We spread granular fertiliser under contract on terraces and wet paddies that no tractor can enter. We need an electric four-rotor drone with a granule hopper and spreader, which our own crews will fly, clean and repair.

1. 200 aircraft a year.
2. Take-off mass 111 kg, of which 60 kg is fertiliser with a bulk density of 1.2 kg per litre.
3. It spreads granules of 1 to 8 mm. The rate can be set in flight from nothing to 40 kg a minute.
4. At full mass it flies for at least 5 minutes and lands with 15% of its charge left. Its greatest lift is at least 1.5 times its full weight, for gusts.
5. With the rotors turning it fits a pad 3.2 m square. For the van it folds to 1,300 x 950 x 950 mm, by hand, with nothing taken off.
6. No single forgotten action may let an arm fold in flight. The aircraft must refuse to start if an arm is not latched.
7. Our chargers serve packs of 68.4 V nominal. A pack weighs no more than 15 kg, and one person in gloves changes it without tools.
8. The pilot sees how much fertiliser is left, and is warned when it runs out.
9. The pilot has a forward view at dusk, and a warning of obstacles 25 m ahead.
10. It works from 0 to 45 °C in wet fertiliser dust, stands in the sun between flights, and is hosed down daily. The spreader comes off for cleaning without tools while the aircraft stands on the ground.
11. Our crews can change a blade, a motor or a whole arm in the field with hand tools.

---

**What 111 kg asks of four rotors**

The full aircraft weighs 1,089 N, so each rotor carries 272 N in hover. Item 4 asks for 408 N from each at full power. I take 500 N at one rotor as the structural load.

Rotor diameter decides the flying time. A two-blade rotor of 1,146 mm is calculated to lift 280 N at 2,500 rpm and 14.5 N m, and 460 N at 3,200 rpm and 24 N m. Hover then takes 4 x 14.5 N m x 262 rad/s = 15.2 kW at the shafts. At 85% efficiency and 68.4 V that is about 260 A. A 30 Ah pack used to 85% lasts 5.9 minutes. A 900 mm rotor would make a smaller aircraft, but power for the same lift rises with 1/diameter: 27% more, and 4.6 minutes.

The motors drive directly. They are rated at 17 N m and give 25 N m at peak, which covers hover and, at 24 x 408 / 460 = 21 N m, item 4 without a gearbox.

**Folding 2.9 m into a van**

The rotor shafts stand 1,510 mm apart fore and aft and up to 1,730 mm across. With the discs that makes about 2,660 x 2,880 mm.

Arms that fold upward lose. The rear ones are 808 mm from hinge to shaft, and their hinges stand 616 mm high, so the motors would reach 1,420 mm. Folded downward they would hit the ground. The arms therefore swing 124° along the frame, the front pair under the rear pair.

The frame is a ladder that slopes 9.5° nose-down, which sets the rear hinges 96 mm above the front ones. That is not enough, because the front blades ride 104 mm above their own tubes. The hinge pins also lean back 6.5°, which spreads the folded tubes to 160 mm. In exchange, the rotor shafts lean back about 5° too, and the aircraft hovers that much nose-down.

**A hopper between the rails**

A hopper hung under the frame would lift the rails to about 860 mm. The folded rear rotors reach some 210 mm above their hinges, so the machine would pass 1,050 mm. Instead the hopper drops between the rails. Its trunk is 300 mm wide in a gap of 322 mm, and the lid tops out at 859 mm.

It holds about 55 litres by estimate. A hollow HDPE body of this size at 200 a year suits rotomoulding: a 3 mm wall, generous radii, and openings routed afterwards.

It rests on three load cells. HDPE grows about 0.127 mm per metre and kelvin more than aluminium. Over the 347 mm between the side cells, 45 K makes 2 mm. One saddle therefore has a round hole, the other a slot with 2 mm each way, and the front one lies free.

**Carrying 500 N at the end of an arm**

The arm is a 50 x 46 mm carbon tube. Where the rear one leaves its knuckle, 500 N x 678 mm over 3,480 mm³ gives 97 MPa.

At the hinge the moment is 404 N m. If the 10 mm fold pin alone took it between jaws 66 mm apart on centres, it would see 6.1 kN. That is 78 MPa in shear and, with 10 mm from the middle of jaw to the middle of bush, about 620 MPa in bending. The pin is therefore hardened 420 stainless; fork and knuckle are milled from 7075.

The same load twists the fork on the rail by 500 N x 488 mm = 244 N m. Four spring pins round the corner bolts take it, at 1.9 kN each. The crossbeams are sawn from an extrusion with a screw port in each corner, so the bolts need no brackets.

**Two locks on each arm**

A plain locking pin needs clearance. A tenth of a millimetre near the hinge becomes more than a millimetre at the rotor, in every gust. A long lever instead pulls a hook over a catch pin and presses the arm's two set screws against the fork. The hook passes dead centre, and a ball catch keeps it there. A captive quarter-turn knob then ties the lever's tip to the tube. A Hall switch sees a magnet in the hook and blocks starting.

**Blades that swing**

Each blade is glass-filled nylon moulded over a 7075 root. Its pull at top speed is estimated at 5.2 kN. A 12 mm stainless sleeve, seated in hub and top plate, takes it in double shear: 5,200 N over two sections of 82 mm² is 32 MPa on average. The screw inside only clamps.

**Metering and throwing granules**

A flat gate turns under the hopper's neck. Its two windows are 28 mm wide radially, three and a half times the largest granule. Wide open they are calculated to pass 50 kg of 3 mm granules a minute. Throwing that from a 250 mm disc at 1,500 rpm takes 0.83 kg/s x 157 rad/s x (0.125 m)² = 2 N m; the disc's motor is rated at 2.3 N m. A 60 rpm agitator keeps the neck from bridging, and a servo drives the gate through a 4:1 gear.

**Making 200 a year**

Hinges, pods and the two side saddles are milled. Trays, floors and the nose bracket are laser-cut from 5052, and bent where they need it. Blades, lid, covers and spreader case repay a mould, and are drafted 0.7°. The guard is thermoformed; the radar bracket and the avionics box are printed.

Motors' stators and magnets, controllers, tubes, battery, camera, radar and sensors are bought. Screws are A4 stainless, against the fertiliser.

**Power and leads**

The battery slides down between two guides onto a blade socket. Full power draws about 550 A for seconds, and the socket takes 600 A for 30 s. Should the pack sag below 63 V, the same power would draw more, so the controllers must limit the current. Two copper bars feed a 10 mm² pair to each arm. The arm leads run inside crossbeams, rails, hinges and tubes, with slack for the fold.

The motor branches have no fuses, because a blown one would bring the aircraft down. Two converters feed the avionics, and either is enough: 96 W against about 37 W.

**Building and servicing**

The order is frame, skids, power tray, avionics, arms, hopper, spreader, covers, battery, and blades last.

A blade comes out after five screws in the hub. A motor needs the pod's floor taken off and its three leads unplugged, then four screws. An arm needs its controller unplugged, its leads drawn out and one pin pulled.

The spreader is held by three thumb screws and two plugs. It drops 33 mm and slides out to the rear.

**Check against the brief**

1. 200 a year: the processes suit it; not costed.
2. 60 kg at 111 kg: missed. The empty aircraft may weigh 51 kg, and the pieces add up to about 58 kg. Until 7 kg is found, it carries 53 kg. Before the series starts, a weight list must show where they can go, first in the milled hinges and pods, with each thinned piece calculated again for 500 N. If that falls short, a question to the buyer: may it take off at 118 kg, where it would lift 4 x 460 / 1,158 = 1.6 times its weight and fly 5.9 x (111 / 118)^1.5 = 5.4 minutes? At 45 °C that lift falls to 1.4 times, under item 4's 1.5, so the rotors must first gain lift and be tested in that heat. The hopper's volume is enough for 60 kg: 60 / 1.2 = 50 litres, of about 55.
3. Spreading: missed for the largest granules. 50 kg a minute is calculated for 3 mm. By Beverloo's rule each 28 x 48 mm window loses 1.4 granule diameters each way, so 8 mm granules pass at about 25 kg, not 40. The windows in gate, case and floor must grow; rate and pattern to be tested.
4. Flight time 5.9 minutes and lift 4 x 460 / 1,089 = 1.7, both calculated; to be tested. At 45 °C the air is 9% thinner than at 15 °C, which leaves about 5.6 minutes and 1.53. That lift isn't safely shown; a higher top speed must be worked out.
5. Size: met. About 2,660 x 2,880 mm open, of 3,200 square, and about 1,170 x 800 x 859 mm folded, of 1,300 x 950 x 950.
6. Locks: missed, as the aircraft still starts with a knob forgotten. The hook alone then holds the arm. A forgotten lever is caught only by the refusal to start, which is to be tested. The switch watches the hook, not the knob, so a forgotten knob goes unreported. Before any flight, each arm needs a second switch that blocks starting until the knob is locked to the tube; its lead must find room through the hinge. The model still lacks this second switch, and its hinges and pods are not yet thinned to save weight.
7. Battery: met, 13.5 kg of 15 allowed and 68.4 V, with a latch that stays open while both hands lift.
8. Load display and empty warning: fitted; accuracy in flight to be tested.
9. View and obstacles: camera with lamps, and a radar rated for 30 m; to be tested.
10. Heat, dust and hosing: seals and motor cooling to be tested. Spreader removal: met on level ground, with 9 mm left under its motor.
11. Field repairs: met, though blades must be replaced in matched pairs, and drawing new leads through an arm is slow.

Other weak spots: the spreader's motor hangs only 42 mm above the ground, so the aircraft needs a pad or short grass. In warm, damp nylon, blade flutter is estimated to begin at 3,700 rpm, against a top speed of 3,200; this needs a spin test. The loss of one rotor is the loss of the aircraft. This stays open: the buyer must be asked whether people can always be kept clear below, or it needs a parachute.

design.py (build123d, millimetres) builds the pieces and their assembly, and ends with product, the parts list, where each made piece names the folder of its shop programs. Its other words: bodies: what moves as one, the first standing still; joins: how the copies of a body hold; joints: a tree, each at 0 in the pose drawn; stops: copies that meet at the end of a range; couples: gears, screws, belts and cables; followers: pushed along until they touch; cables: drawn only; order: each copy with the way it comes from, and how far; show: about six seconds of the product at work; bends: pressed aside as the other moves; carries: the load of its use; yearly: how many are made in a year; spec: the ratings, loads, sizes and flows of such a product; drives: what moves each axis; tools: tool points with their payload; balances: it walks, flies, swims or balances. Part 1 of 5:

FILE: design.py
"""Folding agricultural quadcopter, 111 kg at take-off, with granule hopper and disc spreader. The nose points to +x."""

import functools
import math

from build123d import *


UP = (Align.CENTER, Align.CENTER, Align.MIN)
DOWN = (Align.CENTER, Align.CENTER, Align.MAX)
SIDES = (1, -1)  # left, right
PITCH = {3: 0.5, 4: 0.7, 5: 0.8, 6: 1.0, 8: 1.25}  # ISO coarse threads
TAP_DRILL = {3: 2.5, 4: 3.3, 5: 4.2, 6: 5.0, 8: 6.8}
CLEAR = {3: 3.4, 4: 4.5, 5: 5.5, 6: 6.6, 8: 9.0}
SEAT = 0.01  # a bearing is this tight on its shaft (m5) and in its housing (N7)
POINT = 0.3  # height of a 118 degree drill point, in diameters
PILOT = 3.4  # the hole for a 4.2 thread-forming screw in plastics
DRAFT = 0.7  # on mouldings
TAPER = math.tan(math.radians(DRAFT))

# ---- Frame: a ladder of two rails and two crossbeams that slopes nose-down
FRAME_AT, SLOPE = (20, 0, 568), 9.5
RAIL_Y, RAIL_H, RAIL_W, RAIL_WALL, RAIL_R, RAIL_L = 186, 70, 25, 3, 2, 670  # RAIL_Y: the outer face
RAIL_MID = RAIL_Y - RAIL_W / 2
BEAM_X, BEAM_W, BEAM_H, BEAM_WALL = 291, 68, 46, 3
BEAM_L = 2 * (RAIL_Y - RAIL_W)
LEAN = 6.5  # crossbeams and fold pins lean back, so that the front arms fold under the rear ones
CORNER_BOLTS = [(x, z) for x in (-28, 28) for z in (-17, 17)]  # M6, through fork, rail and insert into the crossbeam
SHEAR_PIN, SHEAR_SEAT = (8, 6.5, 32), 4  # a spring pin round each bolt keys fork, rail and crossbeam against the arm's 245 N m
CABLE_WAY = 25
FRAME = Location(FRAME_AT, (0, SLOPE, 0))
FRONT_BEAM, REAR_BEAM = (FRAME * Pos(x, 0, 0) * Rot(0, -SLOPE - LEAN, 0) for x in (BEAM_X, -BEAM_X))

# ---- Arms, in the order front left, front right, rear left, rear right
SWEEP, ARM_OFFSET, FOLD = 53, -24, 124  # angle off the long axis; where the arm's axis meets the rail; folding angle
ARM_L = (795, 795, 850, 850)  # from the rail to the motor
FLIPS = [Rot(0, 0, 0), Rot(180, 0, 0), Rot(0, 180, 0), Rot(0, 0, 180)]
CORNERS = [beam * flip * Pos(0, RAIL_Y, 0) for beam, flip in zip((FRONT_BEAM, FRONT_BEAM, REAR_BEAM, REAR_BEAM), FLIPS)]
ON_FORK = Pos(ARM_OFFSET, 0, 0) * Rot(0, 0, SWEEP)  # arm coordinates: x along the tube, y to the side that it folds to
ARMS = [corner * ON_FORK for corner in CORNERS]
UPRIGHT = [Rot(0, 0, 0), Rot(180, 0, 0), Rot(180, 0, 0), Rot(0, 0, 0)]  # turns a pin's head up in each corner
POD_ROLL, HUB_TURN = 2, 87  # the pod about its tube, and the blades off the arm
PODS = [arm * Pos(length, 0, 0) * Rot(side * POD_ROLL, 0, 0) * upright for arm, length, side, upright in zip(ARMS, ARM_L, SIDES * 2, UPRIGHT)]
SPIN = (-1, 1, 1, -1)  # seen from above; diagonal rotors share a hand


def spot(place, *point):
    """A point of a placed piece, in the coordinates that it is placed in."""
    return (place * Pos(*point)).position


def way(place, *direction):
    return spot(place, *direction) - place.position


def along(at, direction):
    """A place whose z points in this direction."""
    return Plane(at, z_dir=direction).location


def hole_body(at, direction, d, depth, point=False, lead=0.0):
    profile = [(0, 0), (d / 2 + lead, 0), *([(d / 2, lead)] if lead else []), (d / 2, depth), (0, depth + POINT * d * point)]
    return along(at, direction) * Solid.revolve(Plane.XZ * Face(Wire.make_polygon(profile)), 360, Axis.Z)


def bore(*hole, **details):
    """Cuts a hole from a point along a direction, with a drill's point and a lead-in if asked."""
    add(hole_body(*hole, **details), mode=Mode.SUBTRACT)


def bores(holes):
    add([hole_body(*hole) for hole in holes], mode=Mode.SUBTRACT)


def tapped(points, direction, m, depth):
    """Blind tapped holes: the thread at its major diameter, and the core hole three pitches deeper."""
    bores([hole for at in points for hole in ((at, direction, TAP_DRILL[m], depth + 3 * PITCH[m], True), (at, direction, m, depth))])


def post(*cylinder):
    """Adds a cylinder from a point along a direction."""
    posts([cylinder])


def posts(cylinders):
    add([along(at, direction) * Solid.make_cylinder(d / 2, length) for at, direction, d, length in cylinders])


def prism(faces, z0, z1, mode=Mode.ADD):
    add([Solid.extrude(Pos(0, 0, z0) * face, (0, 0, z1 - z0)) for face in (faces if isinstance(faces, list) else [faces])], mode=mode)


def drafted(face, root, tip, inset=0.0):
    """A moulded prism that narrows from its root, where it is the face less inset, to its tip."""
    rim = face.outer_wire()
    return Solid.make_loft([Pos(0, 0, z) * (rim.offset_2d(-less, Kind.INTERSECTION) if less else rim) for z, less in ((root, inset), (tip, inset + TAPER * abs(tip - root)))], True)


def boss(x, y, d, root, tip):
    """A moulded post or core pin, d across at its root."""
    return along((x, y, root), (0, 0, tip - root)) * Solid.make_cone(d / 2, d / 2 - TAPER * abs(tip - root), abs(tip - root))


def brick(x, y, z):
    """A box between two values on each axis."""
    return Pos(min(x), min(y), min(z)) * Solid.make_box(*(abs(b - a) for a, b in (x, y, z)))


def block(x, y, z, mode=Mode.ADD):
    add(brick(x, y, z), mode=mode)


def outline(corners):
    """A face through corners (x, y) or (x, y, radius)."""
    flat = [c[:2] for c in corners]
    if sum(a[0] * b[1] - a[1] * b[0] for a, b in zip(flat, flat[1:] + flat[:1])) < 0:
        flat.reverse()
    face = Face(Wire.make_polygon(flat))
    for x, y, *radius in corners:
        if radius and radius[0]:
            face = face.fillet_2d(radius[0], [face.vertices().sort_by_distance((x, y, 0))[0]])
    return face


def stadium(length, width):
    with BuildSketch() as face:
        SlotOverall(length, width)
    return face.face()


def sector(radii, middle, angle, corner):
    a, b = middle - angle / 2, middle + angle / 2
    arcs = [Edge.make_three_point_arc(polar(r, a), polar(r, middle), polar(r, b)) for r in radii]
    face = Face(Wire([*arcs, *(Edge.make_line(polar(radii[0], t), polar(radii[1], t)) for t in (a, b))]))
    face = face.fillet_2d(corner, face.vertices())
    return face if face.normal_at().Z > 0 else -face


def both_sides(half):
    """An outline from its half on the +y side."""
    return [*half, *((x, -y, *r) for x, y, *r in reversed(half) if y)]


def turned(profile, mode=Mode.ADD):
    """Revolves a profile of (diameter, z) about z."""
    revolve(Plane.XZ * outline([(d / 2, z) for d, z in profile]), Axis.Z, mode=mode)


def facet(a, b, c, inside):
    """The plane through three points, as a point and the normal that looks away from inside."""
    normal = (Vector(b) - Vector(a)).cross(Vector(c) - Vector(a)).normalized()
    return a, tuple(normal if normal.dot(Vector(a) - Vector(inside)) > 0 else -normal)


def faceted(planes, inset=0.0):
    """The convex body behind planes (point, outward normal) and their mirror images in y, each moved in by inset."""
    body = Pos(-1000, -1000, -500) * Solid.make_box(2000, 2000, 2000)
    for (x, y, z), (i, j, k) in planes:
        for side in SIDES[:1 + (abs(j) > 1e-9)]:
            normal = Vector(i, side * j, k).normalized()
            body = body.split(Plane(Vector(x, side * y, z) - normal * inset, z_dir=normal), Keep.BOTTOM)
    return body


def grown(core, radius):
    """A body grown all round, with its outer edges rounded; or shrunk, with its inner ones."""
    return core.offset_3d([], radius, kind=Kind.ARC)


def polar(radius, angle):
    return radius * math.cos(math.radians(angle)), radius * math.sin(math.radians(angle))


# ---- Standard parts
CAP_HEAD = {3: (5.5, 2.5), 4: (7, 3), 5: (8.5, 4), 6: (10, 5)}  # ISO 4762: head, key
BUTTON_HEAD = {3: (5.7, 1.65, 2), 4: (7.6, 2.2, 2.5), 5: (9.5, 2.75, 3), 6: (10.5, 3.3, 4)}  # ISO 7380: head, height, key
PAN_HEAD = {2.9: (5.5, 2.4), 4.2: (8, 3.5)}
SUNK_HEAD, HEXAGON_HEAD = (13.44, 4), (10, 4)  # M6, ISO 10642: head, key; ISO 4017: flats, height
LOCK_NUT = {4: (7, 3.2, 5), 6: (10, 5.2, 7)}  # ISO 10511: flats, height of the hexagon and in all
RIVET_NUT, NUT_HEAD, NUT_GRIP = {4: (6, 8.7, 4.5), 5: (7, 9.8, 5.5)}, 1, 3  # hole, depth once set, threaded length
CLOSED_END = (3.5, 1.5)  # of a closed rivet nut: further thread, and the floor
GROOVES = {8: (7.6, 0.9), 10: (9.6, 1.1), 15: (14.3, 1.1)}  # DIN 471: diameter, width
CIRCLIPS = {8: (3.2, 1.5, 1.8), 10: (3.3, 1.8, 2), 15: (3.6, 2.2, 3)}  # lug, back, gap
SCREW_TIP, SHOULDER_SCREW = 0.76, (5, 8)  # a tip's share of the diameter; lengths of shoulder and thread
BEARINGS = {"6003": (17, 35, 10), "6202": (15, 35, 11), "6800": (10, 19, 5)}


def hexagon(across_flats):
    return outline([polar(across_flats / math.sqrt(3), 60 * k) for k in range(6)])


def make_ring(outside, inside, height):
    with BuildPart() as part:
        Cylinder(outside / 2, height, align=UP)
        Cylinder(inside / 2, height, align=UP, mode=Mode.SUBTRACT)
    return part.part


@functools.cache
def make_cap_screw(m, length):
    head, key = CAP_HEAD[m]
    with BuildPart() as screw:
        turned([(0, -length), (SCREW_TIP * m, -length), (m, 0.12 * m - length), (m, 0), (head, 0), (head, 0.9 * m), (0.9 * head, m), (0, m)])
        extrude(Plane.XY.offset(m) * hexagon(key), -0.55 * m, mode=Mode.SUBTRACT)
    return screw.part


@functools.cache
def make_button_screw(m, length):
    head, high, key = BUTTON_HEAD[m]
    with BuildPart() as screw:
        turned([(0, -length), (SCREW_TIP * m, -length), (m, 0.12 * m - length), (m, 0), (head, 0), (head, 0.15 * high), (0.9 * head, 0.4 * high), (0.7 * head, 0.75 * high), (1.25 * key, high), (0, high)])
        extrude(Plane.XY.offset(high) * hexagon(key), -0.6 * high, mode=Mode.SUBTRACT)
    return screw.part


def make_sunk_screw(length):
    head, key = SUNK_HEAD
    with BuildPart() as screw:
        turned([(0, -length), (SCREW_TIP * 6, -length), (6, 0.72 - length), (6, 3 - head / 2), (head, 0), (0, 0)])
        extrude(hexagon(key), -2.2, mode=Mode.SUBTRACT)
    return screw.part


def make_hexagon_screw(length):
    flats, high = HEXAGON_HEAD
    with BuildPart() as screw:
        turned([(0, -length), (SCREW_TIP * 6, -length), (6, 0.72 - length), (6, 0), (0, 0)])
        extrude(hexagon(flats), high)
    return screw.part


@functools.cache
def make_tapping_screw(d, length):
    head, high = PAN_HEAD[d]
    with BuildPart() as screw:
        turned([(0, -length), (0.2 * d, -length), (d, 0.8 * d - length), (d, 0), (head, 0), (head, 0.58 * high), (0.65 * head, high), (0, high)])
        extrude(Plane.XY.offset(high) * hexagon(0.55 * d), -0.5 * high, mode=Mode.SUBTRACT)
    return screw.part


def make_lock_nut(m):
    flats, body, high = LOCK_NUT[m]
    with BuildPart() as nut:
        extrude(hexagon(flats), body)
        turned([(0, body), (0.94 * flats, body), (0.8 * flats, high), (0, high)])
        bore((0, 0, 0), (0, 0, 1), m, high)
    return nut.part


def make_rivet_nut(m, flat=False, closed=False):
    """As set in a 3 mm wall, flush unless its head is flat; the fold behind the wall is left out."""
    hole, length, threaded = RIVET_NUT[m]
    top, neck, end = NUT_HEAD * flat, m + 0.6, -length - sum(CLOSED_END) * closed
    head = [(hole + 3, top), (hole + 3, 0), (hole, 0)] if flat else [(hole + 2 * NUT_HEAD, 0), (hole, -NUT_HEAD)]
    floor = [(0, end), (0, end + CLOSED_END[1]), (m, end + CLOSED_END[1])] if closed else [(m, end)]
    with BuildPart() as nut:
        turned([(neck, top), *head, (hole, end + 0.4), (hole - 0.8, end), *floor, (m, threaded - length), (neck, threaded - length)])
    return nut.part


def nut_seats(nuts):
    """The countersunk holes for rivet nuts (place, direction into the wall, thread)."""
    return [(at, direction, RIVET_NUT[m][0], NUT_GRIP, False, NUT_HEAD) for at, direction, m in nuts]


def make_shoulder_screw():
    shoulder, threaded = SHOULDER_SCREW
    with BuildPart() as screw:
        turned([(0, -shoulder - threaded), (3, -shoulder - threaded), (4, 0.5 - shoulder - threaded), (4, -shoulder), (6, -shoulder), (6, 0), (10, 0), (10, 2.6), (9.2, 3), (0, 3)])
        extrude(Plane.XY.offset(3) * hexagon(3), -2.2, mode=Mode.SUBTRACT)
    return screw.part


def make_set_screw(m, length):
    with BuildPart() as screw:
        turned([(0, -length), (SCREW_TIP * m, -length), (m, 0.12 * m - length), (m, 0), (0, 0)])
        extrude(hexagon(m / 2), -0.4 * length, mode=Mode.SUBTRACT)
    return screw.part


def make_thumb_screw(length):
    """DIN 464, M4; the knurl is left out."""
    with BuildPart() as screw:
        turned([(0, -length), (SCREW_TIP * 4, -length), (4, 0.48 - length), (4, 0), (8, 0), (8, 6), (15.2, 6), (16, 6.4), (16, 9.1), (15.2, 9.5), (0, 9.5)])
    return screw.part


def make_bush(outside, inside, length, flange, flange_t):
    """Its flange stands on z = 0."""
    with BuildPart() as bush:
        turned([(inside, -length), (outside - 0.6, -length), (outside, 0.6 - length), (outside, 0), (flange, 0), (flange, flange_t), (inside, flange_t)])
    return bush.part


def make_sleeve(outside, inside, length):
    with BuildPart() as sleeve:
        turned([(inside, 0), (outside, 0), (outside, length - 0.3), (outside - 0.6, length), (inside, length)])
    return sleeve.part


def make_round(d, high):
    """A disc magnet or a dowel pin."""
    with BuildPart() as part:
        Cylinder(d / 2, high, align=UP)
    return part.part


@functools.cache
def make_bearing_ring(name, inner):
    """Seals and balls are one with the outer ring; the balls are a band that runs in the inner ring's groove."""
    shaft, seat, width = BEARINGS[name]
    race, shield = shaft + 0.32 * (seat - shaft), seat - 0.3 * (seat - shaft)
    track = lambda gap: [(race + 2 * gap - depth, width / 2 + s * (width / 10 - gap)) for depth, s in ((0, 1), (0.7, 1), (0.7, -1), (0, -1))]
    with BuildPart() as ring:
        if inner:
            turned([(race, 0), (shaft, 0), (shaft, width), (race, width), *track(0)])
        else:
            turned([(race + 0.1, 0.3), (shield, 0.3), (shield, 0), (seat, 0), (seat, width), (shield, width), (shield, width - 0.3), (race + 0.1, width - 0.3), *track(0.05)])
    return ring.part


@functools.cache
def make_circlip(d):
    """DIN 471, as it sits in its groove."""
    (groove, width), (lug, back, gap) = GROOVES[d], CIRCLIPS[d]
    with BuildPart() as clip:
        with BuildSketch():
            with Locations((0, 0.2 * back)):
                Circle(groove / 2 + 0.8 * back)
            with Locations((0, -groove / 3)):
                Rectangle(gap + 1.8 * lug, groove, align=(Align.CENTER, Align.MAX))
            Circle(groove / 2 + lug, mode=Mode.INTERSECT)
            Circle(groove / 2, mode=Mode.SUBTRACT)
            Rectangle(gap, groove * 2, align=(Align.CENTER, Align.MAX), mode=Mode.SUBTRACT)
        extrude(amount=width - 0.1)
    return clip.part


def make_wave_washer(inside, outside, thick, high):
    """As fitted, with three waves."""
    def crest(d):
        return Edge.make_spline([(*polar(d / 2, a), (high - thick) / 2 * (1 + math.cos(math.radians(3 * a)))) for a in range(0, 360, 10)], periodic=True)

    with BuildPart() as washer:
        extrude(Face.make_surface_from_curves(crest(inside), crest(outside)), amount=thick, dir=(0, 0, 1))
    return washer.part


def make_grommet(hole, way_through, panel):
    with BuildPart() as grommet:
        turned([(way_through, -panel - 1.5), (hole + 1, -panel - 1.5), (hole + 2.4, -panel), (hole, -panel), (hole, 0), (hole + 4, 0), (hole + 4, 1.5), (way_through, 1.5)])
    return grommet.part


def make_standoff():
    with BuildPart() as standoff:
        extrude(hexagon(5.5), 8)
        post((0, 0, 0), (0, 0, -1), 3, 6)
        bore((0, 0, 8), (0, 0, -1), 3, 6)
    return standoff.part


SOCKET_THREAD_D, SOCKET_FACE, SOCKET_TAIL, SOCKET_NOSE, PLUG_L = 16, 4, 15, 9, 46  # M12 circular connectors, M16 x 1.5 in the panel


def make_panel_socket():
    with BuildPart() as socket:
        turned([(0, -SOCKET_TAIL), (SOCKET_THREAD_D, -SOCKET_TAIL), (SOCKET_THREAD_D, 0), (20, 0), (20, SOCKET_FACE), (12, SOCKET_FACE), (12, SOCKET_FACE + SOCKET_NOSE), (0, SOCKET_FACE + SOCKET_NOSE)])
    return socket.part


def make_cable_plug():
    """Its ring seats on the socket's face, at z = 0."""
    with BuildPart() as plug:
        turned([(0, SOCKET_NOSE + 1), (12, SOCKET_NOSE + 1), (12, 0), (20, 0), (20, 14), (19, 14), (19, 36), (17, 36), (14, PLUG_L), (0, PLUG_L)])
    return plug.part


def gear_teeth(module, teeth, backlash, count=None):
    """Edges round involute teeth, anticlockwise; the first tooth is centred on +x."""
    pitch = module * teeth / 2
    base, tip, root = pitch * math.cos(math.radians(20)), pitch + module, pitch - 1.25 * module
    involute = lambda r: math.degrees(math.sqrt(max(r * r / base**2 - 1, 0)) - math.acos(min(base / r, 1)))
    half = lambda r: 90 / teeth - math.degrees(backlash / 2 / pitch) + involute(pitch) - involute(r)
    low, edges = max(base, root), []
    for k in range(count or teeth):
        at = lambda r, s, k=k: polar(r, 360 * k / teeth + s * half(r))
        for s in (-1, 1):
            edges.append(Edge.make_three_point_arc(at(low, s), at((low + tip) / 2, s), at(tip, s)))
            if low > root:
                edges.append(Edge.make_line(at(root, s), at(low, s)))
        edges.append(Edge.make_line(at(tip, -1), at(tip, 1)))
        if k + 1 != count:
            edges.append(Edge.make_line(at(root, 1), at(root, -1, k + 1)))
    return edges


# ---- Skids: one bent tube a side, given by its corners on the left
SKID_D, SKID_WALL, SKID_BEND, SOCKET_DEPTH = 25, 2, 50, (35, 85)  # the tube's end and the socket's mouth, under the rail
LEG_TOPS = [spot(FRAME, x, 170, -RAIL_H / 2) for x in (BEAM_X - 5, -BEAM_X)]
SKID = [(378, 223, 155), (348, 247, 12.5), (235, 247, 12.5), (153, 235, 91), (-187, 253, 91), (-266, 297, 12.5), (-380, 297, 12.5), (-360, 279, 284)]
LEG_WAYS = [(Vector(knee) - top).normalized() for top, knee in zip(LEG_TOPS, (SKID[0], SKID[-1]))]
LEGS = [Plane(top, x_dir=down.cross(Vector(0, 1, 0)), z_dir=down).location for top, down in zip(LEG_TOPS, LEG_WAYS)]  # z runs down the leg
SOCKET_W, SOCKET_R, SOCKET_BOLT, SOCKET_HOLE, SOCKET_PLAY = 38, 6, 62, 6.2, 0.2
SOCKET_THREAD, SOCKET_REBATE = 12, 8  # clears the fork
# Each socket hangs on a foot, which is bolted from below into the rail's insert, under the cable way
SOCKET_FOOT, SOCKET_SCREW_X, FOOT_BOLT_X = (88, RAIL_W, 10), 8, 37
SOCKET_TOP = -RAIL_H / 2 - SOCKET_FOOT[2]
SKID_PATH = [spot(LEGS[0], 0, 0, SOCKET_DEPTH[0]), *map(Vector, SKID), spot(LEGS[1], 0, 0, SOCKET_DEPTH[0])]
MIRROR_Y = lambda v: Vector(v[0], -v[1], v[2]) if isinstance(v, tuple) else Vector(v.X, -v.Y, v.Z)


def other_side(place):
    """The place of a round piece, mirrored to the right."""
    return Plane(MIRROR_Y(place.position), x_dir=MIRROR_Y(way(place, 1, 0, 0)), z_dir=MIRROR_Y(way(place, 0, 0, 1))).location


def handed(left, side):
    return left if side > 0 else left.mirror(Plane.XZ)


@functools.cache
def make_skid(side=1):
    if side < 0:
        return handed(make_skid(), side)
    with BuildPart() as skid:
        with BuildLine() as path:
            FilletPolyline(*SKID_PATH, radius=SKID_BEND)
        with BuildSketch(Plane(SKID_PATH[0], z_dir=LEG_WAYS[0])):
            Circle(SKID_D / 2)
            Circle(SKID_D / 2 - SKID_WALL, mode=Mode.SUBTRACT)
        sweep(path=path.wire())
        for leg in LEGS:
            bore(spot(leg, -SKID_D, 0, SOCKET_BOLT), way(leg, 1, 0, 0), SOCKET_HOLE, 2 * SKID_D)
    return skid.part


def under_corner(end, x, z):
    """The two places x before and behind a left corner's middle, in the frame's coordinates."""
    return [Vector((BEAM_X, -BEAM_X)[end] + s * x, RAIL_MID, z) for s in SIDES]


def make_socket_foot():
    """Its top lies on the rail."""
    thick = SOCKET_FOOT[2]
    with BuildPart() as foot:
        Box(*SOCKET_FOOT, align=DOWN)
        for s in SIDES:
            bore((s * SOCKET_SCREW_X, 0, 0), (0, 0, -1), CLEAR[6], thick, lead=(SUNK_HEAD[0] - CLEAR[6]) / 2)
            bore((s * FOOT_BOLT_X, 0, 0), (0, 0, -1), CLEAR[6], thick)
    return foot.part


@functools.cache
def make_leg_socket(end, side=1):
    """In the leg's coordinates: a bar that is cut to the foot's underside."""
    if side < 0:
        return handed(make_leg_socket(end), side)
    frame = LEGS[end].inverse() * FRAME
    with BuildPart() as socket:
        with BuildSketch(Plane.XY.offset(-SOCKET_W)):
            RectangleRounded(SOCKET_W, SOCKET_W, SOCKET_R)
        extrude(amount=SOCKET_W + SOCKET_DEPTH[1])
        split(bisect_by=Plane(frame * Pos(0, 0, SOCKET_TOP)), keep=Keep.BOTTOM)
        add(frame * Pos(-RAIL_L, RAIL_Y - 0.5, SOCKET_TOP - SOCKET_REBATE) * Solid.make_box(2 * RAIL_L, 50, 50), mode=Mode.SUBTRACT)
        bore((0, 0, SOCKET_DEPTH[1]), (0, 0, -1), SKID_D + SOCKET_PLAY, SOCKET_DEPTH[1] - SOCKET_DEPTH[0], lead=0.8)
        bore((-SOCKET_W / 2, 0, SOCKET_BOLT), (1, 0, 0), SOCKET_HOLE, SOCKET_W)
        tapped([spot(frame, *screw) for screw in under_corner(end, SOCKET_SCREW_X, SOCKET_TOP)], way(frame, 0, 0, -1), 6, SOCKET_THREAD)
    return socket.part


# ---- Hinge fork and knuckle; the knuckle's sizes are in arm coordinates
TUBE_D, TUBE_BORE, TUBE_START = 50, 46, 102
FOLD_PIN, FOLD_PIN_D = (42, 20), 10
FORK_H, FORK_GAP, FORK_FOOT, FORK_L = 74, 58, 8, 92
STOP_X, BLOCK_END, BLOCK_W, SLEEVE_D, SLEEVE_END, TUBE_SCREW_X = 87, 122, 66, (62, 55), 172, 114
SLEEVE_BORE, THROAT_D, THROAT_X, TONGUE_WAY, BLOCK_R = TUBE_D + 0.2, 28, 90, 22, 4  # the bond line is 0.1
BUSH_D, BUSH_L, BUSH_FLANGE = 12, 12, 1
TONGUE_H, TONGUE_R = FORK_GAP - 2 * BUSH_FLANGE - 0.2, 13
LEVER_PIN, CATCH_PIN, DETENT = (108, -43), (76, -43), (95, -42)
LEVER_PIN_D, CATCH_D, LUG_H, LUG_Y, LEVER_NOSE_H, LEVER_OPEN = 8, 8, 50, -52, 20, 27
DIMPLE_D, LEVER_BORE, DETENT_Z = 3.1, LEVER_PIN_D + 0.03, LEVER_NOSE_H / 2 + 0.25
STOP_SCREWS, STOP_SCREW_L, STOP_THREAD = [(-25, s * 32) for s in SIDES], 12, 14  # y, z; set against the fork until the shut lever springs the catch pin by 0.1
CLAW_BACK, CLAW_TOP, CLAW_R, CLAW_TIP = 64, -31.5, 10, -56  # the lever's hook
LOCK_MAGNET, LOCK_MAGNET_AT = (5, 2), (CLAW_BACK, -51.5, 0)  # in the hook's nose, 5 mm from the lock sensor, where it gives 16 mT
SLOT_H, SLOT_FLOOR = LEVER_NOSE_H + 0.4, -29.5
HOOK_FLOOR = spot(Pos(*LEVER_PIN) * Rot(0, 0, -LEVER_OPEN), CLAW_BACK + CLAW_R - LEVER_PIN[0], CLAW_TOP - CLAW_R - LEVER_PIN[1], 0).Y + CLAW_R + 0.05  # stops the open lever
LOCK_SENSOR, LOCK_SCREW_Z = Location((39, FORK_FOOT, 0), (-90, 0, 0)), 6
KNOB_X, HANDLE_Y, KNOB_TURN = 286, (-26, -32), 90  # the second lock: a quarter-turn fastener holds the lever's tip on the tube
KNOB_STUD, KNOB_PIN, LOCK_CUP_D, RECEPTACLE_HOLE, RECEPTACLE_L = 5, (2.5, 9), 10, 13, 3.5
LOCK_CUP = (LOCK_CUP_D + 0.03, KNOB_STUD + 0.06, HANDLE_Y[0] - HANDLE_Y[1], 14, 1.5)  # outside, inside, length, flange and its thickness
FORK_BUSH, RAIL_BUSH = ((CABLE_WAY + 0.1, 22, wall + 1, 29, 1.5) for wall in (FORK_FOOT + RAIL_WALL, RAIL_WALL))  # they line both walls of the rail, and stand 1 mm into it
TONGUE = [(STOP_X, BLOCK_W / 2), (FOLD_PIN[0] - 2 * TONGUE_R, BLOCK_W / 2, TONGUE_R), (72, -BLOCK_W / 2, 10), (STOP_X, -BLOCK_W / 2)]
FOLDED = ON_FORK * Pos(*FOLD_PIN) * Rot(0, 0, FOLD) * Pos(-FOLD_PIN[0], -FOLD_PIN[1])


def on_fork(x, y, *radius):
    return (*tuple(spot(ON_FORK, x, y, 0))[:2], *radius)


def make_fork():
    plan = [(FORK_L / 2, 0), on_fork(68, LUG_Y, 8), on_fork(STOP_X, LUG_Y, 4), on_fork(STOP_X, FOLD_PIN[1]), on_fork(79, 33, 8), on_fork(30, 34, 14), (-FORK_L / 2, FORK_FOOT, 4), (-FORK_L / 2, 0)]
    with BuildPart() as fork:
        extrude(outline(plan), FORK_H / 2, both=True)
        block((-FORK_L, FORK_L), (FORK_FOOT, 2 * FORK_L), (-FORK_GAP / 2, FORK_GAP / 2), Mode.SUBTRACT)
        for pin, d in ((FOLD_PIN, FOLD_PIN_D), (CATCH_PIN, CATCH_D)):
            for s in SIDES:
                bore((*on_fork(*pin), s * FORK_H / 2), (0, 0, -s), d, FORK_H / 2, lead=0.5)
        bore((0, 0, 0), (0, 1, 0), CABLE_WAY, FORK_FOOT, lead=1)
        for x, z in CORNER_BOLTS:
            bore((x, 0, z), (0, 1, 0), CLEAR[6], FORK_FOOT)
            bore((x, 0, z), (0, 1, 0), SHEAR_PIN[0], SHEAR_SEAT)
        for s in SIDES:
            bore((LOCK_SENSOR.position.X, 0, s * LOCK_SCREW_Z), (0, 1, 0), 3, FORK_FOOT)
    return fork.part


def make_knuckle():
    x, y = FOLD_PIN
    side = BLOCK_W / 2
    with BuildPart() as knuckle:
        block((STOP_X, BLOCK_END), (-side, side), (-FORK_H / 2, FORK_H / 2))
        fillet(knuckle.edges().filter_by(Axis.X), BLOCK_R)
        extrude(outline([(STOP_X, 0), (STOP_X, LUG_Y, 4), (BLOCK_END, LUG_Y, 9), (BLOCK_END, 0)]), LUG_H / 2, both=True)
        extrude(outline(TONGUE), TONGUE_H / 2, both=True)
        with Locations(along((BLOCK_END, 0, 0), (1, 0, 0))):
            Cone(SLEEVE_D[0] / 2, SLEEVE_D[1] / 2, SLEEVE_END - BLOCK_END, align=UP)
        bore((SLEEVE_END, 0, 0), (-1, 0, 0), SLEEVE_BORE, SLEEVE_END - TUBE_START, lead=1)
        bore((TUBE_START, 0, 0), (-1, 0, 0), THROAT_D, TUBE_START - THROAT_X)
        bore((THROAT_X, 0, 0), (-1, 0, 0), TONGUE_WAY, THROAT_X)
        block((0, SLEEVE_END), (2 * LUG_Y, SLOT_FLOOR), (-SLOT_H / 2, SLOT_H / 2), Mode.SUBTRACT)
        extrude(Plane.XZ.offset(-HOOK_FLOOR) * outline([(40, -SLOT_H / 2), (TUBE_START - 1, -SLOT_H / 2, 4.2), (TUBE_START - 1, SLOT_H / 2, 4.2), (40, SLOT_H / 2)]), 34, mode=Mode.SUBTRACT)
        for s in SIDES:
            bore((x, y, s * TONGUE_H / 2), (0, 0, -s), BUSH_D, TONGUE_H / 2, lead=0.5)
            bore((*LEVER_PIN, s * LUG_H / 2), (0, 0, -s), LEVER_PIN_D, LUG_H / 2, lead=0.3)
            bore((TUBE_SCREW_X, 0, 0), (0, 0, s), 5, FORK_H)
        bores([((STOP_X, j, k), (1, 0, 0), d, depth) for j, k in STOP_SCREWS for d, depth in ((5, STOP_THREAD), (TAP_DRILL[5], BLOCK_END - STOP_X))])
        bore((*DETENT, 0), (0, 0, 1), 6, LUG_H)
    return knuckle.part


def make_knuckle_liner():
    """Stands 3 mm proud of the tongue's slanted face, so that the leads fold over rubber."""
    a, b = (Vector(*corner[:2]) for corner in TONGUE[1:3])
    inward = (b - a).normalized().rotate(Axis.Z, 90)
    with BuildPart() as liner:
        post((THROAT_X, 0, 0), (-1, 0, 0), TONGUE_WAY - 0.1, THROAT_X)
        bore((THROAT_X, 0, 0), (-1, 0, 0), TONGUE_WAY - 3, THROAT_X)
        split(bisect_by=Plane(a - inward * 3, z_dir=inward))
    return liner.part


LEVER_EDGE = [(50, LEVER_NOSE_H / 2), (127, LEVER_NOSE_H / 2, 5.5), (127, 30, 3), (150, 30, 20), (170, 23, 20), (300, 18, 8), (316, 11)]  # seen from the side


def make_lever():
    """The hook draws the arm home from 2.5 degrees off; its flat face passes its dead centre on the catch pin 2 degrees before the lever is shut."""
    face, throat, past = CATCH_PIN[0] - CATCH_D / 2, CATCH_PIN[1] + CATCH_D / 2 + 0.05, math.tan(math.radians(2))
    hook = [(100, LUG_Y + 1, 9), (88, -50, 4), (82, throat, 3.2), (face - 4 * past, throat, 3.2), (face + 3 * past, -46), (face - 0.8, CLAW_TIP, 1), (CLAW_BACK, CLAW_TIP, 1.5),
            (CLAW_BACK, CLAW_TOP, CLAW_R), (82, CLAW_TOP, 10), (93, -36.5, 7), (106, -35, 20)]
    inner, outer = HANDLE_Y
    handle = [(122, -35, 8), (130, -31.5, 8), (176, -28.5, 30), (190, inner, 30), (298, inner, 14), (314, -35, 1.5), (311, -39, 1.5), (297, outer, 10), (190, outer, 60), (146, -37.5, 30), (116, LUG_Y + 1, 12)]
    with BuildPart() as lever:
        extrude(outline(hook + handle), 40, both=True)
        extrude(Plane.XZ * outline(both_sides(LEVER_EDGE)), 60, mode=Mode.INTERSECT)
        bore((KNOB_X, outer, 0), (0, 1, 0), LOCK_CUP_D, inner - outer)
        for s in SIDES:
            bore((*LEVER_PIN, s * LEVER_NOSE_H / 2), (0, 0, -s), LEVER_BORE, LEVER_NOSE_H / 2, lead=0.3)
        with Locations((*DETENT, LEVER_NOSE_H / 2)):
            Cone(0, DIMPLE_D / 2, DIMPLE_D / 2, align=DOWN, mode=Mode.SUBTRACT)  # for the ball catch
        bore(Vector(LOCK_MAGNET_AT) - (1, 0, 0), (1, 0, 0), LOCK_MAGNET[0] + 0.1, LOCK_MAGNET[1] + 1, point=True)
    return lever.part


def make_lock_knob():
    """The lever's outer face is at z = 0, and the cross pin lies behind the receptacle; the spring and the cam's notch are left out."""
    (pin, length), seat = KNOB_PIN, LOCK_CUP[4]
    level = HANDLE_Y[1] + TUBE_D / 2 - RECEPTACLE_L - pin / 2
    with BuildPart() as knob:
        with BuildSketch(Plane.XY.offset(8)) as star:
            Circle(12.5)
            with PolarLocations(14, 7):
                Circle(3.75, mode=Mode.SUBTRACT)
            fillet(star.vertices(), 1.5)
        extrude(amount=8)
        turned([(0, level - 3), (KNOB_STUD - 2, level - 3), (KNOB_STUD, level - 2), (KNOB_STUD, seat), (12, seat), (12, 8), (0, 8)])
        post((0, -length / 2, level), (0, 1, 0), pin, length)
    return knob.part


def make_lock_receptacle():
    """Bonded into the tube; its slot runs along it."""
    flange = -HANDLE_Y[0] - TUBE_D / 2
    with BuildPart() as receptacle:
        add(make_bush(RECEPTACLE_HOLE - 0.1, KNOB_STUD, RECEPTACLE_L, 17, flange))
        prism(stadium(KNOB_PIN[1] + 2, KNOB_STUD + 0.4), -RECEPTACLE_L, flange, Mode.SUBTRACT)
    return receptacle.part


PIN_HEAD_H, PIN_PLAY, PIN_END = 2.5, 0.02, 3.5
PINS = {"Fold pin": (FOLD_PIN_D, FORK_H), "Catch pin": (CATCH_D, FORK_H), "Lever pin": (LEVER_PIN_D, LUG_H)}  # diameter, grip


def make_pin(hole, grip):
    """Hardened and ground, between its head and a circlip."""
    (groove, width), d, under, end = GROOVES[hole], hole - PIN_PLAY, -grip - 0.1, -grip - PIN_END
    with BuildPart() as pin:
        turned([(0, end), (d - 1.2, end), (d, end + 0.6), (d, under - width), (groove, under - width), (groove, under), (d, under), (d, 0), (1.5 * hole, 0), (1.5 * hole, PIN_HEAD_H), (0, PIN_HEAD_H)])
    return pin.part


def make_fold_bush():
    with BuildPart() as bush:
        turned([(FOLD_PIN_D + 0.04, BUSH_FLANGE - BUSH_L), (BUSH_D - 0.6, BUSH_FLANGE - BUSH_L), (BUSH_D, BUSH_FLANGE - BUSH_L + 0.8), (BUSH_D, 0), (18, 0), (18, BUSH_FLANGE), (FOLD_PIN_D + 0.04, BUSH_FLANGE)])
    return bush.part


def make_detent_body():
    with BuildPart() as body:
        turned([(0, -14), (5, -14), (6, -13.5), (6, -0.5), (5, 0), (3.4, 0), (3.4, -0.2), (3.6, -0.2), (3.6, -8.6), (0, -8.6)])
        block((-3, 3), (-0.5, 0.5), (-14, -12.8), Mode.SUBTRACT)
    return body.part


def make_detent_ball():
    with BuildPart() as ball:
        with Locations((0, 0, -0.75)):
            Sphere(1.75)
    return ball.part


def make_lock_sensor():
    with BuildPart() as sensor:
        Box(12, 20, 10, align=UP)
        chamfer(sensor.edges().filter_by(Axis.Z), 1)
        block((0, 17), (-3, 3), (0, 8))  # the Hall element lies in its tip
        for s in SIDES:
            bore((0, s * LOCK_SCREW_Z, 0), (0, 0, 1), 3.2, 10)
    return sensor.part


def make_arm_tube(length, lever_side):
    """With a hole for the pod's pin screw in a left arm, and one for a right arm."""
    with BuildPart() as tube:
        post((0, 0, 0), (1, 0, 0), TUBE_D, length)
        bore((0, 0, 0), (1, 0, 0), TUBE_BORE, length)
        bore((TUBE_SCREW_X - TUBE_START, 0, -TUBE_D), (0, 0, 1), 5.2, 2 * TUBE_D)
        bore((KNOB_X - TUBE_START, 0, 0), (0, lever_side, 0), RECEPTACLE_HOLE, TUBE_D)
        bores([((length + POD_PIN_X - TUBE_END, 0, 0), way(Rot(roll, 0, 0), 0, 0, -1), 5.2, TUBE_D) for roll in (POD_ROLL, 180 - POD_ROLL)])
    return tube.part


# ---- Hooks for the folded arms
HOOK_W, HOOK_T, HOOK_MOUTH, HOOK_PLATE, HOOK_FOOT_W, HOOK_R = 26, 8, 55, 6, 52, 3.2
FRONT_HOOK_X, REAR_HOOK_X = -212, -204  # in their corners' coordinates
FRONT_HOOK_FOOT, REAR_HOOK_FOOT = (36, 86), (-66, -28)
FRONT_HOOK_SCREWS, REAR_HOOK_SCREWS = ([(s * 19, z) for s in SIDES] for z in (76, -40))
SHROUD_X, SHROUD_Z, SHROUD_EARS, SHROUD_SCREW, SHEET_T = (-114, -22), (-26, 79), (RAIL_H / 2 + 0.5, 69), (-38, -14), 3  # in the frame's coordinates
REAR_HOOK = FRAME.inverse() * REAR_BEAM * Pos(-REAR_HOOK_X, 0, 0)
SHROUD_HOLES = [SHROUD_SCREW, *(tuple(spot(REAR_HOOK, x, 0, z))[::2] for x, z in REAR_HOOK_SCREWS)]
BUMPERS, BUMPER, BUMPER_STEM = [(s * 6.5, 17) for s in SIDES], (12, 5), 4  # rubber and jaw give 2.5 mm as the folded tube snaps over them, and hold it to 0.75 g sideways
SHROUD_NOTCH = (20, 13)  # width and depth, for the saddle's nose and its thumb screw


def folded_y(x):
    """How far the folded tube's axis stands off the rail, where it first meets a hook centred at x."""
    at, out = FOLDED.position, way(FOLDED, 1, 0, 0)
    return at.Y + (x + HOOK_W / 2 - at.X) * out.Y / out.X - 0.05


def hook_claw(y, top_reach):
    """Corners of a claw that opens toward +y round a tube at y, from its top to its underside."""
    inner, outer, back = HOOK_MOUTH / 2, HOOK_MOUTH / 2 + HOOK_T, y - TUBE_D / 2
    return [(y + top_reach, outer + 4, 3), (y + top_reach, inner, 2), (back, inner, inner - 0.5), (back, -inner, inner - 0.5), (y + 25, -inner, 2), (y + 25, -outer, 3)]


def hook_holes(y, screws):
    return [*(((i, y + j, -HOOK_MOUTH / 2 - HOOK_T), (0, 0, 1), BUMPER_STEM, HOOK_T) for i, j in BUMPERS), *(((x, 0, z), (0, 1, 0), CLEAR[5], HOOK_PLATE) for x, z in screws)]


def make_hook(y, side_view, window, foot, screws):
    with BuildPart() as hook:
        extrude(Plane.YZ * outline(side_view), HOOK_W / 2, both=True)
        extrude(Plane.YZ * outline([(*corner, HOOK_R) for corner in window]), HOOK_W / 2, both=True, mode=Mode.SUBTRACT)
        block((-HOOK_FOOT_W / 2, HOOK_FOOT_W / 2), (0, HOOK_PLATE), foot)
        bores(hook_holes(y, screws))
    return hook.part


def make_front_hook():
    y, (low, top), outer = folded_y(FRONT_HOOK_X), FRONT_HOOK_FOOT, HOOK_MOUTH / 2 + HOOK_T
    back = y - TUBE_D / 2 - HOOK_T
    stay = [(back, -outer, outer - 0.5), (back, 8, 20), (back - 10, 26, 14), (HOOK_PLATE + 6, low, 10), (0, low), (0, top), (HOOK_PLATE, top), (HOOK_PLATE, top - 4, HOOK_R), (back, outer + 4, 20)]
    return make_hook(y, hook_claw(y, 8) + stay, [(HOOK_PLATE + 2, 68), (back - 14, 42), (HOOK_PLATE + 2, 42)], FRONT_HOOK_FOOT, FRONT_HOOK_SCREWS)


def make_rear_hook():
    """Stands on the load cell's shroud."""
    y, low, outer = folded_y(REAR_HOOK_X) - SHEET_T, REAR_HOOK_FOOT[0], HOOK_MOUTH / 2 + HOOK_T
    back = y - TUBE_D / 2 - HOOK_T
    stay = [(back + 14, -outer, 24), (back - 2, -20, 4), (back - 10, -31, 8), (HOOK_PLATE, -50, HOOK_R), (HOOK_PLATE, low), (0, low), (0, 18), (back, 24, HOOK_R), (back, outer + 4, 10)]
    return make_hook(y, hook_claw(y, 10) + stay, [(10, 11), (back - 6, 15), (back - 8, -14), (10, -32)], REAR_HOOK_FOOT, REAR_HOOK_SCREWS)


def shroud_notch():
    (width, depth), top = SHROUD_NOTCH, SHROUD_Z[1]
    return outline([(CELL_X + THUMB_X + s * width / 2, z, 2) for s, z in ((-1, top - depth), (1, top - depth), (1, top + depth), (-1, top + depth))])


def shroud_plate():
    (x0, x1), (z0, z1), bend = SHROUD_X, SHROUD_Z, 2 * SHEET_T
    with BuildSketch() as plate:
        add(outline([(x, z, 5) for x, z in ((x0 + bend, z0), (x1 - bend, z0), (x1 - bend, z1), (x0 + bend, z1))]))
        add(shroud_notch(), mode=Mode.SUBTRACT)
        with Locations(*SHROUD_HOLES):
            Circle(CLEAR[5] / 2, mode=Mode.SUBTRACT)
    return plate.face()


@functools.cache
def make_shroud(side=1):
    """Round the load cell. Frame coordinates, with y from the rail's outer face."""
    if side < 0:
        return handed(make_shroud(), side)
    x0, x1 = SHROUD_X
    with BuildPart() as shroud:
        prism(strip([(x1, -RAIL_W), (x1, SHEET_T), (x0, SHEET_T), (x0, -RAIL_W)], SHEET_T, SHEET_T), *SHROUD_EARS)
        extrude(Plane.XZ * shroud_notch(), SHEET_T, dir=(0, 1, 0), mode=Mode.SUBTRACT)
        extrude(Plane.XZ * shroud_plate(), SHEET_T, dir=(0, 1, 0))
    return shroud.part


def make_bumper():
    with BuildPart() as foot:
        Cylinder(BUMPER[0] / 2, BUMPER[1], align=DOWN)
        fillet(foot.edges().group_by(Axis.Z)[0], 1)
        turned([(0, 0), (BUMPER_STEM + 0.08, 0), (BUMPER_STEM + 0.08, 6), (BUMPER_STEM - 1, 7.5), (0, 7.5)])
    return foot.part


# ---- Battery bay
BATTERY_AT, BATTERY_L, BATTERY_W, BATTERY_Z, COLLAR_Z = -157, 138, 270, (408, 755), (700, 712)
CHANNEL_W, CHANNEL_Y = 76, 127
GUIDE_SCREWS, GUIDE_WEB, GUIDE_FOOT, LATCH_Z, LATCH_FACE = [(s * 24, 586) for s in SIDES], 6, 530, 543, 148
GUIDE_POCKET_X, GUIDE_POCKET_R = (12, 33.5), 5.2
GUIDE_POCKETS = [(GUIDE_FOOT + 4, 574, 140), (580, 610, RAIL_Y - RAIL_W - GUIDE_WEB), (616, COLLAR_Z[0] - 18, 140)]  # from z, to z, y of the floor
DIVIDER_X, DIVIDER_H, DIVIDER_FLANGE = -100, 56, 34
DIVIDER_SCREWS = [(DIVIDER_X + 24, s * 19) for s in SIDES]
CELL_X, CELL_SCREW, CELL_H, CELL_FOOT, CELL_SPACER = -72, 22, 24, 5, 8
CELL_LEAD_X, AERIAL_LEAD_X, PAYLOAD_LEAD_X, PAYLOAD_LEAD_Z = -122, -234, -114, 0  # cable holes in the rail's top and inner wall
SMALL_GROMMET, LEAD_GROMMET = (12, 4.5), (16, 12)  # slit, and laid round the lead once its plug has passed the hole
RAIL_SCREWS = [(x, -22) for x in (-200, 7, 98, 163)] + [(-17, 9)]
GUIDE_LEAD, LATCH_RAMP, FOOT_H = (5, 15), (7, 30), 10  # the guides' tops find the pack; its ramp lifts the latch pin


def rail_holes():
    """The left rail's plain holes in the frame's coordinates: place, direction, diameter, depth."""
    inner, top, to_frame, holes = RAIL_Y - RAIL_W, RAIL_H / 2, FRAME.inverse(), []
    for corner in (CORNERS[0], CORNERS[2]):
        holes += [(spot(to_frame * corner, x, 0, z), (0, -1, 0), d, RAIL_W) for x, z, d in [(0, 0, CABLE_WAY), *((*b, SHEAR_PIN[0]) for b in CORNER_BOLTS)]]
    holes += [(bolt, (0, 0, 1), CLEAR[6], RAIL_WALL) for end in (0, 1) for bolt in under_corner(end, FOOT_BOLT_X, -top)]
    holes += [((x, RAIL_MID, top), (0, 0, -1), SMALL_GROMMET[0], RAIL_WALL) for x in (CELL_LEAD_X, AERIAL_LEAD_X)]
    holes += [((PAYLOAD_LEAD_X, inner, PAYLOAD_LEAD_Z), (0, 1, 0), LEAD_GROMMET[0], RAIL_WALL)]
    return [(Vector(at), Vector(direction), *rest) for at, direction, *rest in holes]


def rail_nuts(side=1):
    """Rivet nuts for hooks, shroud and tail cover outside, for guide and divider inside, and for the load cell on top."""
    inner, to_frame = RAIL_Y - RAIL_W, FRAME.inverse()
    outside = [spot(to_frame * CORNERS[0], FRONT_HOOK_X + x, 0, z) for x, z in FRONT_HOOK_SCREWS] + [(x, RAIL_Y, z) for x, z in SHROUD_HOLES] + [spot(to_frame, *TAIL_SIDE_SCREW)]
    inside = [spot(to_frame, BATTERY_AT + x, inner, z) for x, z in GUIDE_SCREWS] + [(x, inner, z) for x, z in DIVIDER_SCREWS]
    top = [(CELL_X + s * CELL_SCREW, RAIL_MID, RAIL_H / 2) for s in SIDES]
    return [(Vector(x, side * y, z), Vector(direction), 5) for places, direction in ((outside, (0, -side, 0)), (inside, (0, side, 0)), (top, (0, 0, -1))) for x, y, z in places]


@functools.cache
def make_rail(side=1):
    if side < 0:
        return handed(make_rail(), side)
    with BuildPart() as rail:
        with BuildSketch(Plane.YZ):
            with Locations((RAIL_MID, 0)):
                RectangleRounded(RAIL_W, RAIL_H, RAIL_R)
                Rectangle(RAIL_W - 2 * RAIL_WALL, RAIL_H - 2 * RAIL_WALL, mode=Mode.SUBTRACT)
        extrude(amount=RAIL_L / 2, both=True)
        bores(rail_holes() + nut_seats(rail_nuts()) + [((x, RAIL_Y, z), (0, -1, 0), 3, RAIL_WALL) for x, z in RAIL_SCREWS])
    return rail.part


INSERT_T, INSERT_H, INSERT_L = RAIL_W - 2 * RAIL_WALL - 0.2, RAIL_H - 2 * RAIL_WALL - 0.2, RAIL_L - 2 * BEAM_X
INSERT_SLOT, INSERT_WAY, INSERT_THREAD = 21, CABLE_WAY + 0.4, 14

def make_rail_insert(end):
    """Keeps the corner bolts from crushing the rail, takes the skid's bolts, and turns the cables into the rail."""
    beam = Rot(0, -SLOPE - LEAN, 0)
    with BuildPart() as insert:
        Box(INSERT_L, INSERT_T, INSERT_H)
        chamfer(insert.edges().filter_by(Axis.Y), 1)
        bore((0, -INSERT_T, 0), (0, 1, 0), INSERT_WAY, 2 * INSERT_T)
        add(beam * brick((0, -end * INSERT_L), (-INSERT_T, INSERT_T), (-INSERT_SLOT / 2, INSERT_SLOT / 2)), mode=Mode.SUBTRACT)
        for x, z in CORNER_BOLTS:
            bore(spot(beam, x, -INSERT_T, z), (0, 1, 0), SHEAR_PIN[0] + 0.2, 2 * INSERT_T)
        tapped([(s * FOOT_BOLT_X, 0, -INSERT_H / 2) for s in SIDES], (0, 0, 1), 6, INSERT_THREAD)
    return insert.part


TRAY_SCREWS = [(x, s * 106) for x in (-12, 12) for s in SIDES]
BEAM_WAYS, GROMMET = [(8, s * 76) for s in SIDES], (25, 21)


def beam_section():
    """Across the beam (x, z): a box with a screw port in each corner."""
    x, z, port_x, port_z = BEAM_W / 2, BEAM_H / 2, *CORNER_BOLTS[-1]
    quarter = [(x - BEAM_WALL, port_z - 6, 1.5), (port_x - 6, port_z - 6, 5), (port_x - 6, z - BEAM_WALL, 1.5)]
    with BuildSketch() as section:
        RectangleRounded(BEAM_W, BEAM_H, 4)
        add(outline(both_sides(quarter + [(-a, b, r) for a, b, r in reversed(quarter)])), mode=Mode.SUBTRACT)
        with Locations(*CORNER_BOLTS):
            Circle(TAP_DRILL[6] / 2, mode=Mode.SUBTRACT)
    return section.face()


BEAM_THREAD, BEAM_PORTS = 20, [((x, s * BEAM_L / 2, z), (0, -s, 0)) for x, z in CORNER_BOLTS for s in SIDES]
BEAM_NUTS = [((x, y, BEAM_H / 2), (0, 0, -1), 5) for x, y in TRAY_SCREWS]


def bracket_nuts():
    """Under and behind the front crossbeam; in the rear one their holes are drains and vents."""
    return [((x, y, -BEAM_H / 2), (0, 0, 1), 5) for x, y in BRACKET_SCREWS] + [((-BEAM_W / 2, y, z), (1, 0, 0), 5) for y, z in CELL_BRACKET_SCREWS]


def beam_holes():
    """For the grommets, and for the tips of the screws of flight controller and power hood."""
    tips = [(CONTROLLER.position.X + x, y) for x, y in CONTROLLER_SCREWS if x < 0] + [(x, y) for x, y in POWER_HOOD_SCREWS if x > 0]
    holes = [(x, y, GROMMET[0]) for x, y in BEAM_WAYS] + [(x, y, CLEAR[4]) for x, y in tips]
    return [((x, y, BEAM_H / 2), (0, 0, -1), d, BEAM_WALL) for x, y, d in holes]


def make_crossbeam():
    with BuildPart() as beam:
        extrude(Plane.XZ * beam_section(), BEAM_L / 2, both=True)
        bores([(*port, *hole) for port in BEAM_PORTS for hole in ((6, BEAM_THREAD), (SHEAR_PIN[0], SHEAR_SEAT, True))] + beam_holes() + nut_seats(BEAM_NUTS + bracket_nuts()))
    return beam.part


def strip(corners, t, radius):
    """The section of a bent sheet: its underside runs through the corners, and the metal lies to their left."""
    points = [Vector(*c) for c in corners]
    lefts = [(b - a).normalized().rotate(Axis.Z, 90) for a, b in zip(points, points[1:])]
    under, over = [corners[0]], [tuple(points[0] + lefts[0] * t)[:2]]
    for corner, point, a, b in zip(corners[1:], points[1:], lefts, lefts[1:]):
        rises = a.cross(b).Z > 0
        under.append((*corner, radius + t * rises))
        over.append((*tuple(point + (a + b) * (t / (1 + a.dot(b))))[:2], radius + t * (not rises)))
    return outline([*under, corners[-1], tuple(points[-1] + lefts[-1] * t)[:2], *reversed(over)])


def divider_windows():
    return [Pos(y, 0) * stadium(70, 26) for y in (-90, 0, 90)]


def make_divider():
    half = BEAM_L / 2
    with BuildPart() as divider:
        extrude(strip([(DIVIDER_FLANGE, half), (0, half), (0, -half), (DIVIDER_FLANGE, -half)], SHEET_T, SHEET_T), DIVIDER_H / 2, both=True)
        extrude([Plane.YZ * window for window in divider_windows()], SHEET_T, mode=Mode.SUBTRACT)
        for x, z in DIVIDER_SCREWS:
            bore((x - DIVIDER_X, -half, z), (0, 1, 0), CLEAR[5], BEAM_L)
    return divider.part


def make_battery_guide():
    """Upright, at the battery's middle; the battery's collar rests on its top."""
    half, face, inner = CHANNEL_W / 2 - 0.5, CHANNEL_Y + 0.5, RAIL_Y - RAIL_W
    with BuildPart() as guide:
        profile = [(face, GUIDE_FOOT), (LATCH_FACE, GUIDE_FOOT), (LATCH_FACE, 562, 10), (inner, 575), (inner, 612), (144, 640, 10), (144, COLLAR_Z[0]), (face + 3, COLLAR_Z[0]), (face, COLLAR_Z[0] - 10)]
        extrude(Plane.YZ * outline(profile), half, both=True)
        front = [(half, GUIDE_FOOT), (half, COLLAR_Z[0] - GUIDE_LEAD[1]), (half - GUIDE_LEAD[0], COLLAR_Z[0])]
        extrude(Plane.XZ * outline(front + [(-x, z) for x, z in reversed(front)]), inner, both=True, mode=Mode.INTERSECT)
        for z0, z1, floor in GUIDE_POCKETS:
            pockets = [outline([(s * GUIDE_POCKET_X[i], z, GUIDE_POCKET_R) for i, z in ((0, z0), (1, z0), (1, z1), (0, z1))]) for s in SIDES]
            extrude([Plane.XZ.offset(-floor) * pocket for pocket in pockets], floor - face, mode=Mode.SUBTRACT)
        for x, z in GUIDE_SCREWS:
            bore((x, inner, z), (0, -1, 0), CLEAR[5], GUIDE_WEB)
        bore((0, LATCH_FACE, LATCH_Z), (0, -1, 0), 12, 25)
    return guide.part


def make_latch_body():
    with BuildPart() as body:
        extrude(hexagon(14), 7)
        turned([(0, -20), (10.2, -20), (12, -19.1), (12, 0), (0, 0)])
        bore((0, 0, -20), (0, 0, 1), 6.06, 27)
    return body.part


def make_latch_pin():
    with BuildPart() as pin:
        turned([(0, -26), (5, -26), (6, -25.5), (6, 7.3), (15.5, 7.3), (16.5, 14), (23.5, 20.5), (25, 23), (23, 26), (14, 30), (0, 31.3)])
    return pin.part


# ---- Motor pod: x runs out along the tube, z up the motor; the origin is where their axes meet
POD = [(78, 34), (40, 72), (-30, 72), (-80, 36)]
POD_Z, POD_EDGE, POD_WALL, POD_CEILING, POD_DECK, POD_CORNER = (-28, 33), 7, 3, 24, 28.5, 8.5
CLAMP_X, CLAMP_W, CLAMP_Z, CLAMP_GAP, TUBE_END = (-122, -80), 72, (-35, 57), 1, -52
CLAMP_SCREWS, CLAMP_SEAT = [(x, s * 30) for x in (-113, -90) for s in SIDES], -25
FLOOR_T, FLOOR_THREAD, FLOOR_SCREWS = 2, 8, both_sides([(72, 30), (37, 66), (-28, 66), (-64, 37)])
MOTOR_SCREWS, PILOT_D, PHASE_WAY = [polar(30, 45 + 90 * k) for k in range(4)], 44, (0, -52)
CLAMP_BORE, CLAMP_COUNTERBORE, PILOT_BORE, POD_WAY = TUBE_D + 0.05, 9.5, PILOT_D + 0.05, 42
POD_PIN_X, PHASE_RECESS = -101, (22, POD_Z[1] - 3)  # a screw clocks the pod on its tube; the deck is thinned for the phases' grommet
ESC_X, ESC_W, ESC_H, ESC_SCREWS = (-24, 62), 60, 28, [(x, s * 23) for x in (-16, 54) for s in SIDES]
ESC_FINS, FIN_WINDOW = (56, 1.5, 10), (59, 52)  # ten fins stand through the floor into the rotor's wash
POD_COVER, POD_COVER_SCREWS, POD_HATCH = (60, 46, 1.5), [(s * 20, t * 18) for s in SIDES for t in SIDES], 25
ON_POD_END = Location(Plane((POD[0][0], 0, -1), x_dir=(0, 1, 0), z_dir=(1, 0, 0)))
POD_LENS, LENS_HOLE, FLOOR_LIP = (3.9, 6, 6), 4, (48, 10)  # a light pipe in the cover shows the controller's lamp: shank, head, length; the floor's lip guards the fins: width, height
FLANK_SCREWS, FLANK_THREAD = (-18, 22), 7
ON_FLANKS = [[along((POD_PIN_X, s * CLAMP_W / 2, z), (0, s, 0)) for s in SIDES] for z in FLANK_SCREWS]


def pod_room():
    """Leaves a boss at each of the floor's screws."""
    with BuildSketch() as room:
        add(Face(outline(both_sides(POD)).outer_wire().offset_2d(-POD_WALL, Kind.INTERSECTION)).split(Plane.YZ.offset(TUBE_END + POD_WALL)))
        with Locations(*FLOOR_SCREWS):
            Circle(5, mode=Mode.SUBTRACT)
        fillet([v for v in room.vertices() if not any(abs(v.Y - y) < 1e-3 for _, y in FLOOR_SCREWS)], POD_CORNER)
    return room.face()


def make_pod():
    low, top = POD_Z
    with BuildPart() as pod:
        extrude(Plane.XY.offset(low) * outline(both_sides(POD)), top - low)
        chamfer(pod.edges().group_by(Axis.Z)[-1], POD_EDGE)
        block(CLAMP_X, (-CLAMP_W / 2, CLAMP_W / 2), (CLAMP_Z[0], low))
        prism(outline(both_sides([POD[2], (*POD[3], POD_CORNER), (CLAMP_X[0], CLAMP_W / 2)])), low, -CLAMP_GAP / 2)
        prism(pod_room(), low, POD_CEILING, Mode.SUBTRACT)
        extrude(Plane.XY.offset(POD_CEILING) * outline(both_sides([(58, 24, 9), (30, 56, 9), (-20, 56, 9), (-44, 38, 9)])), POD_DECK - POD_CEILING, mode=Mode.SUBTRACT)
        bores([((CLAMP_X[0], 0, 0), (1, 0, 0), CLAMP_BORE, TUBE_END - CLAMP_X[0]), ((TUBE_END, 0, 0), (1, 0, 0), POD_WAY, POD_WALL + 6)])
        bore((0, 0, top), (0, 0, -1), PILOT_BORE, 10, lead=0.5)
        bores([((*PHASE_WAY, top), (0, 0, -1), LEAD_GROMMET[0], 8), ((*PHASE_WAY, PHASE_RECESS[1]), (0, 0, -1), PHASE_RECESS[0], 8), ((POD_PIN_X, 0, 0), (0, 0, -1), 5, -CLAMP_Z[0])])
        bores([((x, y, top), (0, 0, -1), CLEAR[5], 8) for x, y in MOTOR_SCREWS])
        bores([hole for x, y in CLAMP_SCREWS for hole in (((x, y, 0), (0, 0, -1), CLEAR[5], -CLAMP_Z[0]), ((x, y, CLAMP_SEAT), (0, 0, -1), CLAMP_COUNTERBORE, 20))])
        tapped([(x, y, low) for x, y in FLOOR_SCREWS], (0, 0, 1), 3, FLOOR_THREAD)
        bores([(ON_POD_END.position, (-1, 0, 0), POD_HATCH, POD_WALL), *((spot(ON_POD_END, x, y, 0), (-1, 0, 0), 3, 2 * POD_WALL) for x, y in POD_COVER_SCREWS)])
        for flank in ON_FLANKS[0]:
            tapped([flank.position], way(flank, 0, 0, -1), 3, FLANK_THREAD)
    return pod.part


def make_pod_cover():
    """Closes the inspection hole in the pod's end."""
    with BuildPart() as cover:
        with BuildSketch():
            RectangleRounded(*POD_COVER[:2], 3)
            with Locations(*POD_COVER_SCREWS):
                Circle(CLEAR[3] / 2, mode=Mode.SUBTRACT)
            Circle(LENS_HOLE / 2, mode=Mode.SUBTRACT)
        extrude(amount=POD_COVER[2])
    return cover.part


def make_pod_lens():
    shank, head, length = POD_LENS
    with BuildPart() as lens:
        turned([(0, -length), (shank - 0.6, -length), (shank, 0.6 - length), (shank, 0), (head, 0), (head, 0.5), (head / 2, 1.5), (0, 1.5)])
    return lens.part


CAP_EYE = (41, 24, 16)  # the oval opening over the tube: z, height, width
